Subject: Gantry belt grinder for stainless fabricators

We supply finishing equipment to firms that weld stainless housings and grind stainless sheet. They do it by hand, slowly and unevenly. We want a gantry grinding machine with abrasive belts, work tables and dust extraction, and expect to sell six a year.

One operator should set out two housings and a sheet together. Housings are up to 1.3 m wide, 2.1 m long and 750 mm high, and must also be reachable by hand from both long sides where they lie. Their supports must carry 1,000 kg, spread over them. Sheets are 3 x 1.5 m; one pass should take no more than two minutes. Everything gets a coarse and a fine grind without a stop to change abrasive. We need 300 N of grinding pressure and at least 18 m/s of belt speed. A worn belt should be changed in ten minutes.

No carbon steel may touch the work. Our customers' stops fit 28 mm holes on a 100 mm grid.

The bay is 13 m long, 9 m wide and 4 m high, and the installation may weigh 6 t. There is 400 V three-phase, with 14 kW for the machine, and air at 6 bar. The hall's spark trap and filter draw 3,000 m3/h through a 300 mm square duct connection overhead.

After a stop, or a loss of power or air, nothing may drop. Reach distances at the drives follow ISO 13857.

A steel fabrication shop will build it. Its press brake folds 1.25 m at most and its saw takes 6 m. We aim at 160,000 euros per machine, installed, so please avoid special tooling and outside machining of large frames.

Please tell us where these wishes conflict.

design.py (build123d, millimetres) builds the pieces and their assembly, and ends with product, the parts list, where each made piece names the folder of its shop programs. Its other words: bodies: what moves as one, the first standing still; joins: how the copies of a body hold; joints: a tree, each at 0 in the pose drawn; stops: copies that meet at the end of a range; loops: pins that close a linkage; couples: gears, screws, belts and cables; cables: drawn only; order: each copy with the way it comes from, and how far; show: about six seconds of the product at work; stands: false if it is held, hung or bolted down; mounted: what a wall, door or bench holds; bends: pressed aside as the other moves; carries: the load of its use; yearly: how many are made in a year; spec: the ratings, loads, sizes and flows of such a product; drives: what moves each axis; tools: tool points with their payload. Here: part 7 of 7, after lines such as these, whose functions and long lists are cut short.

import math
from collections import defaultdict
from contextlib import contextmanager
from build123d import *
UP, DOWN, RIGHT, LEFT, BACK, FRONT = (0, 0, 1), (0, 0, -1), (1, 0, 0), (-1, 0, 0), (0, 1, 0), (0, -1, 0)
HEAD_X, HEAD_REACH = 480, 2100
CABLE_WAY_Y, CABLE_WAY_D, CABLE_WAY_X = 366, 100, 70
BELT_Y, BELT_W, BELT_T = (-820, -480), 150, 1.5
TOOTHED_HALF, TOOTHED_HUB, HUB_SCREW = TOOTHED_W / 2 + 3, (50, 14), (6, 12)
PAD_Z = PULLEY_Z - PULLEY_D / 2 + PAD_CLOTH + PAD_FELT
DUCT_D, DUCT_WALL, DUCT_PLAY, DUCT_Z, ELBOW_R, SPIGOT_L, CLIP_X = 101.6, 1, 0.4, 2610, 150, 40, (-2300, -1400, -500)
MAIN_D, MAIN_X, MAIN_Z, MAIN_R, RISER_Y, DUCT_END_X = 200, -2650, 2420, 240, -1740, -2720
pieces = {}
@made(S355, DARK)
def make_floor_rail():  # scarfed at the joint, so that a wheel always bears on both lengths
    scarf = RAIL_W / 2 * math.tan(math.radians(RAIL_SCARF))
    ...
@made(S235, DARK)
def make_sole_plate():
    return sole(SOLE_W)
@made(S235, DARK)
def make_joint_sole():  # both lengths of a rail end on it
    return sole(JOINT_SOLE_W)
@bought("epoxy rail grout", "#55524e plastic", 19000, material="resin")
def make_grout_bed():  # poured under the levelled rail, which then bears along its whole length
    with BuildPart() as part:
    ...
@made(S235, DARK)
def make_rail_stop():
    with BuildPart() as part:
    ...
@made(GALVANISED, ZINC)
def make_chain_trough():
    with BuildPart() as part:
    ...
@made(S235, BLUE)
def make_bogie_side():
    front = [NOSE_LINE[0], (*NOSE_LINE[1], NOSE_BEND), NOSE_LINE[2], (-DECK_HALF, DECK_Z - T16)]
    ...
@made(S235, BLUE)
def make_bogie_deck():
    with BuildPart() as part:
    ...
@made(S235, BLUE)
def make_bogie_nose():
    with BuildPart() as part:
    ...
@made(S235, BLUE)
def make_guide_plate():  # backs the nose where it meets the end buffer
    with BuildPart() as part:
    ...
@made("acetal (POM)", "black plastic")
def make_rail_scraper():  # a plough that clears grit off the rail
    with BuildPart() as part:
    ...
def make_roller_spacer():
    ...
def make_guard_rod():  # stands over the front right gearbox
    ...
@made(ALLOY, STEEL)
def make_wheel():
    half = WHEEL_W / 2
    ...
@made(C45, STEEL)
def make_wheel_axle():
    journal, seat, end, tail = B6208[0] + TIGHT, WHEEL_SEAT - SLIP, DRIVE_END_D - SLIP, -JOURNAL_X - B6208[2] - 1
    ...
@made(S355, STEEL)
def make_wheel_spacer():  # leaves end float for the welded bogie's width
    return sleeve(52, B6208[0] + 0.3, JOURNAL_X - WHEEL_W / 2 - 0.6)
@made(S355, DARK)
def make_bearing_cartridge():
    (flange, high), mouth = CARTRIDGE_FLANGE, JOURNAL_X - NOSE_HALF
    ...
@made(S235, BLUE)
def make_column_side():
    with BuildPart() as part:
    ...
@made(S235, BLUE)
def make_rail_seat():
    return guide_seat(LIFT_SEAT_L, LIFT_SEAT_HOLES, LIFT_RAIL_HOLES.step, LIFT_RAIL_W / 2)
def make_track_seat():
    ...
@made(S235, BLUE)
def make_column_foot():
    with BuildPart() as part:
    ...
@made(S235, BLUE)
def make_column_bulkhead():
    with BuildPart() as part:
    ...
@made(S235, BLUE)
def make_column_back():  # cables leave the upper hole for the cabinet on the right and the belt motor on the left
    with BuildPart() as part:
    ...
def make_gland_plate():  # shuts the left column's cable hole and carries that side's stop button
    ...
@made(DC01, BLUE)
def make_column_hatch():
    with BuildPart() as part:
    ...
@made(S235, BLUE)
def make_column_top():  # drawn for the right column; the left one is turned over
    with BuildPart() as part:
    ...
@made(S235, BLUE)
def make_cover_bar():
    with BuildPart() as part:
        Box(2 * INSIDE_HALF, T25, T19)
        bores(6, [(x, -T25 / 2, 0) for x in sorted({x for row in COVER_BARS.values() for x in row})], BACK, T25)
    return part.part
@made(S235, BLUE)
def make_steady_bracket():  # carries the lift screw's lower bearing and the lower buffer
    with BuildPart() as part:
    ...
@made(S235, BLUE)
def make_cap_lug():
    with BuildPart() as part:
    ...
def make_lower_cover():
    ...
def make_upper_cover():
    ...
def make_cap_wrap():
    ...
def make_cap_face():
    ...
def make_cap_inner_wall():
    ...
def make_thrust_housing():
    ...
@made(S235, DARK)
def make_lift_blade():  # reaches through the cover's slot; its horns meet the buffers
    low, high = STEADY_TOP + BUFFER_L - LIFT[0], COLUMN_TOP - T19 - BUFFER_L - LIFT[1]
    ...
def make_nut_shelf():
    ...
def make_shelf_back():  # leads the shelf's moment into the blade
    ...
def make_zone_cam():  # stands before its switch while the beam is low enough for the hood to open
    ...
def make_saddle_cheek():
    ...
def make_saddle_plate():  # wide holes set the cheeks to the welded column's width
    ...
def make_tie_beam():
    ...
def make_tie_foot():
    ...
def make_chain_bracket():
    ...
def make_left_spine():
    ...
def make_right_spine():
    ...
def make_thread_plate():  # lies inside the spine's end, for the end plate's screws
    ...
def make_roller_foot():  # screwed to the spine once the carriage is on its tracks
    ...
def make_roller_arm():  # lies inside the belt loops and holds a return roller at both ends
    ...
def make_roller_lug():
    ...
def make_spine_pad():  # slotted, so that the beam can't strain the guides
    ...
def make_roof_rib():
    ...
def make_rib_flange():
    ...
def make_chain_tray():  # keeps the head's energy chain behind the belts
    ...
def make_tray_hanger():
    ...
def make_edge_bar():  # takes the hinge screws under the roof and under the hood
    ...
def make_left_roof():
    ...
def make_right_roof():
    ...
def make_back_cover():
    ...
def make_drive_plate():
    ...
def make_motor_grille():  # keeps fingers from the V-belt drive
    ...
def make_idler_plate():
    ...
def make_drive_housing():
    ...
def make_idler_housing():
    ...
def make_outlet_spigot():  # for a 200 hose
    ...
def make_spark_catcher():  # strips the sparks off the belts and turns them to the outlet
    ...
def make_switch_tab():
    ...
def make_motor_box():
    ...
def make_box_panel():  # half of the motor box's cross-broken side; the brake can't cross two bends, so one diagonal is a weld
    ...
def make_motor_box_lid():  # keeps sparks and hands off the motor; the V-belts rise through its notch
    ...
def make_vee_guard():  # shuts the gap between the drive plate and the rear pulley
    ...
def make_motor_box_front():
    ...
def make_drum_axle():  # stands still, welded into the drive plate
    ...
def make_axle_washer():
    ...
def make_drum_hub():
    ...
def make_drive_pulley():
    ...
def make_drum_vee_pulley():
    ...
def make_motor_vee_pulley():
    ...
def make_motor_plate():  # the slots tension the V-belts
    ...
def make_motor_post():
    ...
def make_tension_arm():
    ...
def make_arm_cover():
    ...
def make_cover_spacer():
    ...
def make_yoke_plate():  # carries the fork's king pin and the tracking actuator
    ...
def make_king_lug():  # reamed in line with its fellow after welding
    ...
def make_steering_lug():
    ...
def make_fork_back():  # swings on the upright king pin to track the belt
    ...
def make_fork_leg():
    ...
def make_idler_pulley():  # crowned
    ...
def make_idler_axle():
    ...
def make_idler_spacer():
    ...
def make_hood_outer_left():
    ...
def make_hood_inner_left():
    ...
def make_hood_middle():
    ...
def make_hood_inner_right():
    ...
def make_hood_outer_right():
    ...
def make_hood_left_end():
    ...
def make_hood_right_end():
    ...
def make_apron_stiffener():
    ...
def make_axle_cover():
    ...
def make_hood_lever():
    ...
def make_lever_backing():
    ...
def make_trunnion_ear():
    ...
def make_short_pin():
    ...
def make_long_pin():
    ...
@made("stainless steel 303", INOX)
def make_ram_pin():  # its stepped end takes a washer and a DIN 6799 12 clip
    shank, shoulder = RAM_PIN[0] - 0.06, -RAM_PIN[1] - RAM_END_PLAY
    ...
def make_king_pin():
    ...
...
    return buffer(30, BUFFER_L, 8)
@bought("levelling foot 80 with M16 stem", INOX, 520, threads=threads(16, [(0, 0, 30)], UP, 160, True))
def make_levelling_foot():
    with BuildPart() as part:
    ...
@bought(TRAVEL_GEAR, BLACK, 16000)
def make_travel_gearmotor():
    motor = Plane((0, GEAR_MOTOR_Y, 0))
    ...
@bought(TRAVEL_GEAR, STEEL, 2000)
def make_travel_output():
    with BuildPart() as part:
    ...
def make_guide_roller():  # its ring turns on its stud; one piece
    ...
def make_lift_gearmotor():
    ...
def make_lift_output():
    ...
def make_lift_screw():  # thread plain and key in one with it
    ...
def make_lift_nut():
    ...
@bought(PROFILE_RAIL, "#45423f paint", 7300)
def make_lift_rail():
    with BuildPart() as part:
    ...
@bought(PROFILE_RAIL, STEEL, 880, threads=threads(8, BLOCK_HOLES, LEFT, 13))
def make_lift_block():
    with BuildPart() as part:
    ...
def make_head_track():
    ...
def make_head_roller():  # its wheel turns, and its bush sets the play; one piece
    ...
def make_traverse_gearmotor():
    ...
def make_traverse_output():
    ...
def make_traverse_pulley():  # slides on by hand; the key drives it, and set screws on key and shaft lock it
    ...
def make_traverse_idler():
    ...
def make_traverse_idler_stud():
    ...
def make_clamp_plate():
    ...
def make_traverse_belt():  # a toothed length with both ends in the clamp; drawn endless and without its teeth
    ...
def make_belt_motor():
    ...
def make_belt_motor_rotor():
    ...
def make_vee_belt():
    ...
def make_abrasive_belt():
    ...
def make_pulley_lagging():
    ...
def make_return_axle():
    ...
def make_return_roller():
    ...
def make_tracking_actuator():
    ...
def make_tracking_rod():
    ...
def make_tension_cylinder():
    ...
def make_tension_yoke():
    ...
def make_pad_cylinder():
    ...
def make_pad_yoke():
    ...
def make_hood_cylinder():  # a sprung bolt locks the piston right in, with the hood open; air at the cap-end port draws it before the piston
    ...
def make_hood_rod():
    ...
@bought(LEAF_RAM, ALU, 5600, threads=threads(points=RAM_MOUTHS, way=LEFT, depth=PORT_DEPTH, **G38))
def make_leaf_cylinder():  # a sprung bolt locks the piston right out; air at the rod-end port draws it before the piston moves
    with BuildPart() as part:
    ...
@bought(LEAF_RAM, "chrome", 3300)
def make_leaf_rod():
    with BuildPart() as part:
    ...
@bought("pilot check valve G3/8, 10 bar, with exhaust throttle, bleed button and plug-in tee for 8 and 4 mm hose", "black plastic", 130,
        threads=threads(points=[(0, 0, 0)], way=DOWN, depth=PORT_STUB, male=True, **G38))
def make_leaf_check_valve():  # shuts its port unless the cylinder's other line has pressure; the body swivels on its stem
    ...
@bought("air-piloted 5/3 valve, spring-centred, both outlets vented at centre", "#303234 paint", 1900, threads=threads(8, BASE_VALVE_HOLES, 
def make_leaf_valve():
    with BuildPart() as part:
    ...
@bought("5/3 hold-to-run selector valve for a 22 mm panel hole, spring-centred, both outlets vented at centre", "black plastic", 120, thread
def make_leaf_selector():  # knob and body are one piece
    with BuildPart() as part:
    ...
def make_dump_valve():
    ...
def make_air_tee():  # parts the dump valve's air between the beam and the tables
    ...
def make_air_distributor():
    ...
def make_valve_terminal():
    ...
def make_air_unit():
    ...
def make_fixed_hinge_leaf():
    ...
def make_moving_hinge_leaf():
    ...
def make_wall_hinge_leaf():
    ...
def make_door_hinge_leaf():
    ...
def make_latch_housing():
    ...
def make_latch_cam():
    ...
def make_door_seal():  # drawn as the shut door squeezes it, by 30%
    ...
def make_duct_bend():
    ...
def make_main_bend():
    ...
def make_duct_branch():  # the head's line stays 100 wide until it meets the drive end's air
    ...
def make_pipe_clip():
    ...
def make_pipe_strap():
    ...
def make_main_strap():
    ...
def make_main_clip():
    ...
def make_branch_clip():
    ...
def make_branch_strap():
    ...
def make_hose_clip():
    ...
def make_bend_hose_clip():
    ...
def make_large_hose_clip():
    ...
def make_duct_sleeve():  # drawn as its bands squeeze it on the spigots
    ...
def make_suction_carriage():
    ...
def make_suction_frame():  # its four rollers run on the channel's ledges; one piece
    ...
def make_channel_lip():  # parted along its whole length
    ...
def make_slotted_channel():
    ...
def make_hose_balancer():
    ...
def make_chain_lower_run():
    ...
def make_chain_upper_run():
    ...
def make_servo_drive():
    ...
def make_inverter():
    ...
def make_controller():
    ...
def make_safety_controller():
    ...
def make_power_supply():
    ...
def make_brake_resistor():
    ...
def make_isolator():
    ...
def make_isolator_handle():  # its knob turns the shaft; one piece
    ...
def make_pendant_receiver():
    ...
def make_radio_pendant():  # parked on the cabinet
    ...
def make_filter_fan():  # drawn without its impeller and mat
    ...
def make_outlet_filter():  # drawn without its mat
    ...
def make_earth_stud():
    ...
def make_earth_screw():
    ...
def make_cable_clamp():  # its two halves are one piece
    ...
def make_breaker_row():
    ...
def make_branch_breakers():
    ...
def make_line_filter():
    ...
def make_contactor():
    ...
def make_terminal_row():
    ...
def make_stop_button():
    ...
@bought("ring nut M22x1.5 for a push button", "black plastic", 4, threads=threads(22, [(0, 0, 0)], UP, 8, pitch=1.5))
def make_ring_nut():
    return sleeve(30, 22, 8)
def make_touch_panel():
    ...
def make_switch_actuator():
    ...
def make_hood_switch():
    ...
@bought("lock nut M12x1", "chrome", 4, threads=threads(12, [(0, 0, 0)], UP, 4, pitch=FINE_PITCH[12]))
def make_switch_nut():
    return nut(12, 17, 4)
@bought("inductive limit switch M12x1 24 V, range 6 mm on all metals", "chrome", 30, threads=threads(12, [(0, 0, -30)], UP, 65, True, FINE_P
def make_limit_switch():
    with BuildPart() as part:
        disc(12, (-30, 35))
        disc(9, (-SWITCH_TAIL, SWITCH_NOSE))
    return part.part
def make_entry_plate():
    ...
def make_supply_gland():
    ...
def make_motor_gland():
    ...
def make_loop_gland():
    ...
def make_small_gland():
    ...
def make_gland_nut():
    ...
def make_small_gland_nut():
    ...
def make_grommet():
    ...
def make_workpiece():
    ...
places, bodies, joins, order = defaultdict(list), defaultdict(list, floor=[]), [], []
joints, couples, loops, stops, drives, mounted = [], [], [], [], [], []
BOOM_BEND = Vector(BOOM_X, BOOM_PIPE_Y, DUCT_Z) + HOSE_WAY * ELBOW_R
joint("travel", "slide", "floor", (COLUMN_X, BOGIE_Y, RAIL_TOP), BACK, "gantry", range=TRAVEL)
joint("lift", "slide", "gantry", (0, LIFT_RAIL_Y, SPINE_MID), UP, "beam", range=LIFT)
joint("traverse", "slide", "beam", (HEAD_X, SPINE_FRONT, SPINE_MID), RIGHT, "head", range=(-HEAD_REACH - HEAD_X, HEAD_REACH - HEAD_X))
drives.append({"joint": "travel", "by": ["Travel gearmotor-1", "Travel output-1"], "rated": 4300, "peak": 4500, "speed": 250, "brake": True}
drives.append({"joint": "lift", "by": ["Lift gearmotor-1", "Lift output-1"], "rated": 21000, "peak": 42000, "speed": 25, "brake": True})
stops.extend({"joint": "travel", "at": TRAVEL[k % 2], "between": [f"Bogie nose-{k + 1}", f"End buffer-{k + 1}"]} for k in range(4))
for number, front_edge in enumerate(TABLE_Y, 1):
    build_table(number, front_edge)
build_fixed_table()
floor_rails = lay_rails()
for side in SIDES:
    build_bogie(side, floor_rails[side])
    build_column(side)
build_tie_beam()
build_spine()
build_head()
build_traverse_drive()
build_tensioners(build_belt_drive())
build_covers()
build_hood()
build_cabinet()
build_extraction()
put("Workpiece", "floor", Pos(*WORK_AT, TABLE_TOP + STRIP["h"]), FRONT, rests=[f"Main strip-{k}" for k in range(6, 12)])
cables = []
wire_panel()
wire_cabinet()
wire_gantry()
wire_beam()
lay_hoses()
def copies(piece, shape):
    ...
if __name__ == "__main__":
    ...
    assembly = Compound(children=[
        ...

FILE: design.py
        *copies("Nut shelf", make_nut_shelf()),  # Nut shelf
        *copies("Shelf back", make_shelf_back()),  # Shelf back
        *copies("Zone cam", make_zone_cam()),  # Zone cam
        *copies("Lift nut", make_lift_nut()),  # Lift nut
        *copies("Lift screw", make_lift_screw()),  # Lift screw
        *copies("Thrust housing", make_thrust_housing()),  # Thrust housing
        *copies("Thrust seat ring", make_thrust_seat_ring()),  # Thrust seat ring
        *copies("Thrust shaft ring", make_thrust_shaft_ring()),  # Thrust shaft ring
        *copies("Shaft nut", make_shaft_nut()),  # Shaft nut
        *copies("Lift gearmotor", make_lift_gearmotor()),  # Lift gearmotor
        *copies("Lift output", make_lift_output()),  # Lift output
        *copies("Lower cover", make_lower_cover()),  # Lower cover
        *copies("Upper cover", make_upper_cover()),  # Upper cover
        *copies("Saddle cheek", make_saddle_cheek()),  # Saddle cheek
        *copies("Saddle plate", make_saddle_plate()),  # Saddle plate
        *copies("Washer", make_washer()),  # Washer
        *copies("Guard rod", make_guard_rod()),  # Guard rod
        *copies("Roller spacer", make_roller_spacer()),  # Roller spacer
        *copies("Guide roller", make_guide_roller()),  # Guide roller
        *copies("Chain bracket", make_chain_bracket()),  # Chain bracket
        *copies("Tie beam", make_tie_beam()),  # Tie beam
        *copies("Tie foot", make_tie_foot()),  # Tie foot
        *copies("Clip boss", make_clip_boss()),  # Clip boss
        *copies("Post foot", make_post_foot()),  # Post foot
        *copies("Boom post", make_boom_post()),  # Boom post
        *copies("Hose boom", make_hose_boom()),  # Hose boom
        *copies("Tow post", make_tow_post()),  # Tow post
        *copies("Tow arm", make_tow_arm()),  # Tow arm
        *copies("Tow bar", make_tow_bar()),  # Tow bar
        *copies("Tow finger", make_tow_finger()),  # Tow finger
        *copies("Cap wrap", make_cap_wrap()),  # Cap wrap
        *copies("Cap face", make_cap_face()),  # Cap face
        *copies("Cap inner wall", make_cap_inner_wall()),  # Cap inner wall
        *copies("Left spine", make_left_spine()),  # Left spine
        *copies("Right spine", make_right_spine()),  # Right spine
        *copies("Thread plate", make_thread_plate()),  # Thread plate
        *copies("Track seat", make_track_seat()),  # Track seat
        *copies("Spine pad", make_spine_pad()),  # Spine pad
        *copies("Roof rib", make_roof_rib()),  # Roof rib
        *copies("Rib flange", make_rib_flange()),  # Rib flange
        *copies("Tray hanger", make_tray_hanger()),  # Tray hanger
        *copies("Chain tray", make_chain_tray()),  # Chain tray
        *copies("Edge bar", make_edge_bar()),  # Edge bar
        *copies("Head track", make_head_track()),  # Head track
        *copies("Carriage plate", make_carriage_plate()),  # Carriage plate
        *copies("Head roller", make_head_roller()),  # Head roller
        *copies("Chain tow", make_chain_tow()),  # Chain tow
        *copies("Head housing", make_head_housing()),  # Head housing
        *copies("Head front", make_head_front()),  # Head front
        *copies("Nozzle top", make_nozzle_top()),  # Nozzle top
        *copies("Nozzle wall", make_nozzle_wall()),  # Nozzle wall
        *copies("Nozzle spigot", make_nozzle_spigot()),  # Nozzle spigot
        *copies("Head handle", make_head_handle()),  # Head handle
        *copies("Grommet", make_grommet()),  # Grommet
        *copies("Pad cylinder", make_pad_cylinder()),  # Pad cylinder
        *copies("Pad yoke", make_pad_yoke()),  # Pad yoke
        *copies("Pad clevis", make_pad_clevis()),  # Pad clevis
        *copies("Pad body", make_pad_body()),  # Pad body
        *copies("Long pin", make_long_pin()),  # Long pin
        *copies("Pad felt", make_pad_felt()),  # Pad felt
        *copies("Graphite cloth", make_graphite_cloth()),  # Graphite cloth
        *copies("Cloth clamp", make_cloth_clamp()),  # Cloth clamp
        *copies("Head stop", make_head_stop()),  # Head stop
        *copies("Traverse stand", make_traverse_stand()),  # Traverse stand
        *copies("Traverse gearmotor", make_traverse_gearmotor()),  # Traverse gearmotor
        *copies("Traverse output", make_traverse_output()),  # Traverse output
        *copies("Traverse pulley", make_traverse_pulley()),  # Traverse pulley
        *copies("Idler slide", make_idler_slide()),  # Idler slide
        *copies("Traverse idler stud", make_traverse_idler_stud()),  # Traverse idler stud
        *copies("Traverse idler", make_traverse_idler()),  # Traverse idler
        *copies("Traverse belt", make_traverse_belt()),  # Traverse belt
        *copies("Clamp block", make_clamp_block()),  # Clamp block
        *copies("Clamp plate", make_clamp_plate()),  # Clamp plate
        *copies("Drive plate", make_drive_plate()),  # Drive plate
        *copies("Drum axle", make_drum_axle()),  # Drum axle
        *copies("Motor post", make_motor_post()),  # Motor post
        *copies("Motor grille", make_motor_grille()),  # Motor grille
        *copies("Belt motor", make_belt_motor()),  # Belt motor
        *copies("Belt motor rotor", make_belt_motor_rotor()),  # Belt motor rotor
        *copies("Motor plate", make_motor_plate()),  # Motor plate
        *copies("Motor vee pulley", make_motor_vee_pulley()),  # Motor vee pulley
        *copies("Drum hub", make_drum_hub()),  # Drum hub
        *copies("Outer ring 6012", make_outer_ring_6012()),  # Outer ring 6012
        *copies("Inner ring 6012", make_inner_ring_6012()),  # Inner ring 6012
        *copies("Drive pulley", make_drive_pulley()),  # Drive pulley
        *copies("Pulley lagging", make_pulley_lagging()),  # Pulley lagging
        *copies("Drum vee pulley", make_drum_vee_pulley()),  # Drum vee pulley
        *copies("Axle washer", make_axle_washer()),  # Axle washer
        *copies("Vee belt", make_vee_belt()),  # Vee belt
        *copies("Idler plate", make_idler_plate()),  # Idler plate
        *copies("Tension arm", make_tension_arm()),  # Tension arm
        *copies("Tension cylinder", make_tension_cylinder()),  # Tension cylinder
        *copies("Tension yoke", make_tension_yoke()),  # Tension yoke
        *copies("Yoke plate", make_yoke_plate()),  # Yoke plate
        *copies("King lug", make_king_lug()),  # King lug
        *copies("Tracking actuator", make_tracking_actuator()),  # Tracking actuator
        *copies("Tracking rod", make_tracking_rod()),  # Tracking rod
        *copies("Fork back", make_fork_back()),  # Fork back
        *copies("Steering lug", make_steering_lug()),  # Steering lug
        *copies("Fork leg", make_fork_leg()),  # Fork leg
        *copies("King pin", make_king_pin()),  # King pin
        *copies("Short pin", make_short_pin()),  # Short pin
        *copies("Idler pulley", make_idler_pulley()),  # Idler pulley
        *copies("Outer ring 6207", make_outer_ring_6207()),  # Outer ring 6207
        *copies("Inner ring 6207", make_inner_ring_6207()),  # Inner ring 6207
        *copies("Idler axle", make_idler_axle()),  # Idler axle
        *copies("Idler spacer", make_idler_spacer()),  # Idler spacer
        *copies("Cover spacer", make_cover_spacer()),  # Cover spacer
        *copies("Arm cover", make_arm_cover()),  # Arm cover
        *copies("Roller foot", make_roller_foot()),  # Roller foot
        *copies("Roller arm", make_roller_arm()),  # Roller arm
        *copies("Roller lug", make_roller_lug()),  # Roller lug
        *copies("Return axle", make_return_axle()),  # Return axle
        *copies("Return roller", make_return_roller()),  # Return roller
        *copies("Abrasive belt", make_abrasive_belt()),  # Abrasive belt
        *copies("Vee guard", make_vee_guard()),  # Vee guard
        *copies("Motor box", make_motor_box()),  # Motor box
        *copies("Motor box front", make_motor_box_front()),  # Motor box front
        *copies("Box panel", make_box_panel()),  # Box panel
        *copies("Motor box lid", make_motor_box_lid()),  # Motor box lid
        *copies("Switch tab", make_switch_tab()),  # Switch tab
        *copies("Motor gland", make_motor_gland()),  # Motor gland
        *copies("Gland nut", make_gland_nut()),  # Gland nut
        *copies("Small gland", make_small_gland()),  # Small gland
        *copies("Small gland nut", make_small_gland_nut()),  # Small gland nut
        *copies("Drive housing", make_drive_housing()),  # Drive housing
        *copies("Outlet spigot", make_outlet_spigot()),  # Outlet spigot
        *copies("Spark catcher", make_spark_catcher()),  # Spark catcher
        *copies("Idler housing", make_idler_housing()),  # Idler housing
        *copies("Hood switch", make_hood_switch()),  # Hood switch
        *copies("Back cover", make_back_cover()),  # Back cover
        *copies("Left roof", make_left_roof()),  # Left roof
        *copies("Right roof", make_right_roof()),  # Right roof
        *copies("Clinch nut", make_clinch_nut()),  # Clinch nut
        *copies("Valve terminal", make_valve_terminal()),  # Valve terminal
        *copies("Hood left end", make_hood_left_end()),  # Hood left end
        *copies("Hood outer left", make_hood_outer_left()),  # Hood outer left
        *copies("Hood inner left", make_hood_inner_left()),  # Hood inner left
        *copies("Hood middle", make_hood_middle()),  # Hood middle
        *copies("Hood inner right", make_hood_inner_right()),  # Hood inner right
        *copies("Hood outer right", make_hood_outer_right()),  # Hood outer right
        *copies("Hood right end", make_hood_right_end()),  # Hood right end
        *copies("Hood lever", make_hood_lever()),  # Hood lever
        *copies("Lever backing", make_lever_backing()),  # Lever backing
        *copies("Apron stiffener", make_apron_stiffener()),  # Apron stiffener
        *copies("Switch actuator", make_switch_actuator()),  # Switch actuator
        *copies("Axle cover", make_axle_cover()),  # Axle cover
        *copies("Fixed hinge leaf", make_fixed_hinge_leaf()),  # Fixed hinge leaf
        *copies("Moving hinge leaf", make_moving_hinge_leaf()),  # Moving hinge leaf
        *copies("Hood cylinder", make_hood_cylinder()),  # Hood cylinder
        *copies("Hood rod", make_hood_rod()),  # Hood rod
        *copies("Trunnion ear", make_trunnion_ear()),  # Trunnion ear
        *copies("Cabinet shell", make_cabinet_shell()),  # Cabinet shell
        *copies("Cabinet sill", make_cabinet_sill()),  # Cabinet sill
        *copies("Cabinet lid", make_cabinet_lid()),  # Cabinet lid
        *copies("Earth stud", make_earth_stud()),  # Earth stud
        *copies("Supply gland", make_supply_gland()),  # Supply gland
        *copies("Loop gland", make_loop_gland()),  # Loop gland
        *copies("Entry plate", make_entry_plate()),  # Entry plate
        *copies("Gland plate", make_gland_plate()),  # Gland plate
        *copies("Stop button", make_stop_button()),  # Stop button
        *copies("Panel spacer", make_panel_spacer()),  # Panel spacer
        *copies("Mounting panel", make_mounting_panel()),  # Mounting panel
        *copies("Servo drive", make_servo_drive()),  # Servo drive
        *copies("Inverter", make_inverter()),  # Inverter
        *copies("Controller", make_controller()),  # Controller
        *copies("Safety controller", make_safety_controller()),  # Safety controller
        *copies("Power supply", make_power_supply()),  # Power supply
        *copies("Brake resistor", make_brake_resistor()),  # Brake resistor
        *copies("Isolator", make_isolator()),  # Isolator
        *copies("Pendant receiver", make_pendant_receiver()),  # Pendant receiver
        *copies("Breaker row", make_breaker_row()),  # Breaker row
        *copies("Branch breakers", make_branch_breakers()),  # Branch breakers
        *copies("Line filter", make_line_filter()),  # Line filter
        *copies("Contactor", make_contactor()),  # Contactor
        *copies("Terminal row", make_terminal_row()),  # Terminal row
        *copies("Cabinet door", make_cabinet_door()),  # Cabinet door
        *copies("Door seal", make_door_seal()),  # Door seal
        *copies("Touch panel", make_touch_panel()),  # Touch panel
        *copies("Filter fan", make_filter_fan()),  # Filter fan
        *copies("Outlet filter", make_outlet_filter()),  # Outlet filter
        *copies("Latch housing", make_latch_housing()),  # Latch housing
        *copies("Latch cam", make_latch_cam()),  # Latch cam
        *copies("Isolator handle", make_isolator_handle()),  # Isolator handle
        *copies("Wall hinge leaf", make_wall_hinge_leaf()),  # Wall hinge leaf
        *copies("Door hinge leaf", make_door_hinge_leaf()),  # Door hinge leaf
        *copies("Air unit", make_air_unit()),  # Air unit
        *copies("Dump valve", make_dump_valve()),  # Dump valve
        *copies("Air tee", make_air_tee()),  # Air tee
        *copies("Radio pendant", make_radio_pendant()),  # Radio pendant
        *copies("Earth screw", make_earth_screw()),  # Earth screw
        *copies("Cable clamp", make_cable_clamp()),  # Cable clamp
        *copies("Chain lower run", make_chain_lower_run()),  # Chain lower run
        *copies("Air distributor", make_air_distributor()),  # Air distributor
        *copies("Chain upper run", make_chain_upper_run()),  # Chain upper run
        *copies("Pipe clip", make_pipe_clip()),  # Pipe clip
        *copies("Cross duct", make_cross_duct()),  # Cross duct
        *copies("Duct bend", make_duct_bend()),  # Duct bend
        *copies("Pipe strap", make_pipe_strap()),  # Pipe strap
        *copies("Boom duct", make_boom_duct()),  # Boom duct
        *copies("Hose balancer", make_hose_balancer()),  # Hose balancer
        *copies("Main clip", make_main_clip()),  # Main clip
        *copies("Branch clip", make_branch_clip()),  # Branch clip
        *copies("Duct branch", make_duct_branch()),  # Duct branch
        *copies("Main strap", make_main_strap()),  # Main strap
        *copies("Branch strap", make_branch_strap()),  # Branch strap
        *copies("Main bend", make_main_bend()),  # Main bend
        *copies("Duct sleeve", make_duct_sleeve()),  # Duct sleeve
        *copies("Slotted channel", make_slotted_channel()),  # Slotted channel
        *copies("Channel lip", make_channel_lip()),  # Channel lip
        *copies("Suction carriage", make_suction_carriage()),  # Suction carriage
        *copies("Suction frame", make_suction_frame()),  # Suction frame
        *copies("Hose clip", make_hose_clip()),  # Hose clip
        *copies("Bend hose clip", make_bend_hose_clip()),  # Bend hose clip
        *copies("Large hose clip", make_large_hose_clip()),  # Large hose clip
        *copies("Workpiece", make_workpiece()),  # Workpiece
        *copies("Bolt M6x12", make_bolt(6, 12)),  # Bolt M6x12
        *copies("Bolt M10x30", make_bolt(10, 30)),  # Bolt M10x30
        *copies("Bolt M12x30", make_bolt(12, 30)),  # Bolt M12x30
        *copies("Bolt M12x35", make_bolt(12, 35)),  # Bolt M12x35
        *copies("Bolt M12x60", make_bolt(12, 60)),  # Bolt M12x60
        *copies("Bolt M16x35", make_bolt(16, 35)),  # Bolt M16x35
        *copies("Button screw M5x8", make_button_screw(5, 8)),  # Button screw M5x8
        *copies("Button screw M5x10", make_button_screw(5, 10)),  # Button screw M5x10
        *copies("Button screw M5x12", make_button_screw(5, 12)),  # Button screw M5x12
        *copies("Button screw M5x25", make_button_screw(5, 25)),  # Button screw M5x25
        *copies("Button screw M6x8", make_button_screw(6, 8)),  # Button screw M6x8
        *copies("Button screw M6x10", make_button_screw(6, 10)),  # Button screw M6x10
        *copies("Button screw M6x12", make_button_screw(6, 12)),  # Button screw M6x12
        *copies("Button screw M6x16", make_button_screw(6, 16)),  # Button screw M6x16
        *copies("Button screw M6x20", make_button_screw(6, 20)),  # Button screw M6x20
        *copies("Button screw M8x20", make_button_screw(8, 20)),  # Button screw M8x20
        *copies("Button screw M8x30", make_button_screw(8, 30)),  # Button screw M8x30
        *copies("Button screw M10x25", make_button_screw(10, 25)),  # Button screw M10x25
        *copies("Cap screw M4x16", make_cap_screw(4, 16)),  # Cap screw M4x16
        *copies("Cap screw M4x20", make_cap_screw(4, 20)),  # Cap screw M4x20
        *copies("Cap screw M5x20", make_cap_screw(5, 20)),  # Cap screw M5x20
        *copies("Cap screw M6x20", make_cap_screw(6, 20)),  # Cap screw M6x20
        *copies("Cap screw M6x45", make_cap_screw(6, 45)),  # Cap screw M6x45
        *copies("Cap screw M6x75", make_cap_screw(6, 75)),  # Cap screw M6x75
        *copies("Cap screw M6x80", make_cap_screw(6, 80)),  # Cap screw M6x80
        *copies("Cap screw M8x16", make_cap_screw(8, 16)),  # Cap screw M8x16
        *copies("Cap screw M8x20", make_cap_screw(8, 20)),  # Cap screw M8x20
        *copies("Cap screw M8x25", make_cap_screw(8, 25)),  # Cap screw M8x25
        *copies("Cap screw M8x30", make_cap_screw(8, 30)),  # Cap screw M8x30
        *copies("Cap screw M8x40", make_cap_screw(8, 40)),  # Cap screw M8x40
        *copies("Cap screw M8x55", make_cap_screw(8, 55)),  # Cap screw M8x55
        *copies("Cap screw M8x60", make_cap_screw(8, 60)),  # Cap screw M8x60
        *copies("Cap screw M10x40", make_cap_screw(10, 40)),  # Cap screw M10x40
        *copies("Cap screw M10x90", make_cap_screw(10, 90)),  # Cap screw M10x90
        *copies("Cap screw M10x140", make_cap_screw(10, 140)),  # Cap screw M10x140
        *copies("Cap screw M12x30", make_cap_screw(12, 30)),  # Cap screw M12x30
        *copies("Cap screw M12x35", make_cap_screw(12, 35)),  # Cap screw M12x35
        *copies("Cap screw M12x40", make_cap_screw(12, 40)),  # Cap screw M12x40
        *copies("Cap screw M12x45", make_cap_screw(12, 45)),  # Cap screw M12x45

        *copies("Cap screw M16x35", make_cap_screw(16, 35)),  # Cap screw M16x35
        *copies("Lock nut M4", make_lock_nut(4)),  # Lock nut M4
        *copies("Lock nut M6", make_lock_nut(6)),  # Lock nut M6
        *copies("Lock nut M12", make_lock_nut(12)),  # Lock nut M12
        *copies("Lock nut M16", make_lock_nut(16)),  # Lock nut M16
        *copies("Set screw M6x12", make_set_screw(*HUB_SCREW)),  # Set screw M6x12
        *copies("Set screw M8x12", make_set_screw(8, 12)),  # Set screw M8x12
        *copies("Sunk screw M6x40", make_sunk_screw(6, 40)),  # Sunk screw M6x40
    ])

product = {
    "name": "Travelling-gantry twin-belt grinder",
    "yearly": 6,
    "pieces": pieces,
    "bodies": bodies,
    "joins": joins,
    "joints": joints,
    "stops": stops,
    "loops": loops,
    "couples": couples,
    "drives": drives,
    "bends": [[f"Abrasive belt-{3 - k}", f"{layer}-{k}"] for k in (1, 2) for layer in ("Graphite cloth", "Pad body")],
    "tools": [{"on": f"Pad body-{k}", "at": [HEAD_X, y, PAD_Z], "payload_kg": 2} for k, y in enumerate(BELT_Y, 1)],
    "cables": cables,
    "order": order,
    "show": [
        {"move": {"lift": 460, "travel": -400, "traverse": -900}, "seconds": 1.2},
        {"move": {"lift": 0, "traverse": -360, "belt motor": 720}, "seconds": 1},
        {"move": {"front pad": -6, "belt motor": 1080}, "seconds": 0.3, "steady": True},
        {"move": {"traverse": 360, "belt motor": 2160}, "seconds": 0.9, "steady": True},
        {"move": {"traverse": -360, "travel": -150, "belt motor": 3240}, "seconds": 0.9, "steady": True},
        {"move": {"front pad": 40, "rear pad": -6, "belt motor": 3600}, "seconds": 0.3, "steady": True},
        {"move": {"traverse": 360, "travel": 200, "belt motor": 4680}, "seconds": 0.9, "steady": True},
        {"move": {"rear pad": 40, "lift": 200, "travel": 1200, "traverse": 0, "belt motor": 5400, "leaf 1": 60}, "seconds": 1.5},
    ],
    "carries": [{"on": [f"{half} strip-{k}" for half in ("Main", "Leaf") for k in range(1, 13)], "newtons": 10000}],
    "stands": False,
    "mounted": mounted,
    "spec": {
        "grams": 4500000,  # an estimate: 4.3 t for machine, rails and tables, and 0.2 t for the slotted channel and the work
        "volts": 400,
        "watts": 14000,
        "loads": [{"on": "Pad body-1", "newtons": 300, "way": UP}],
        "flows": [{"of": "air", "bar": 0.03, "bore": 90, "in": list(BOOM_BEND + Vector(0, -ELBOW_R, 0)), "out": [DUCT_END_X, CABLE_WAY_Y - ELBOW_R, DUCT_Z]}],
    },
}
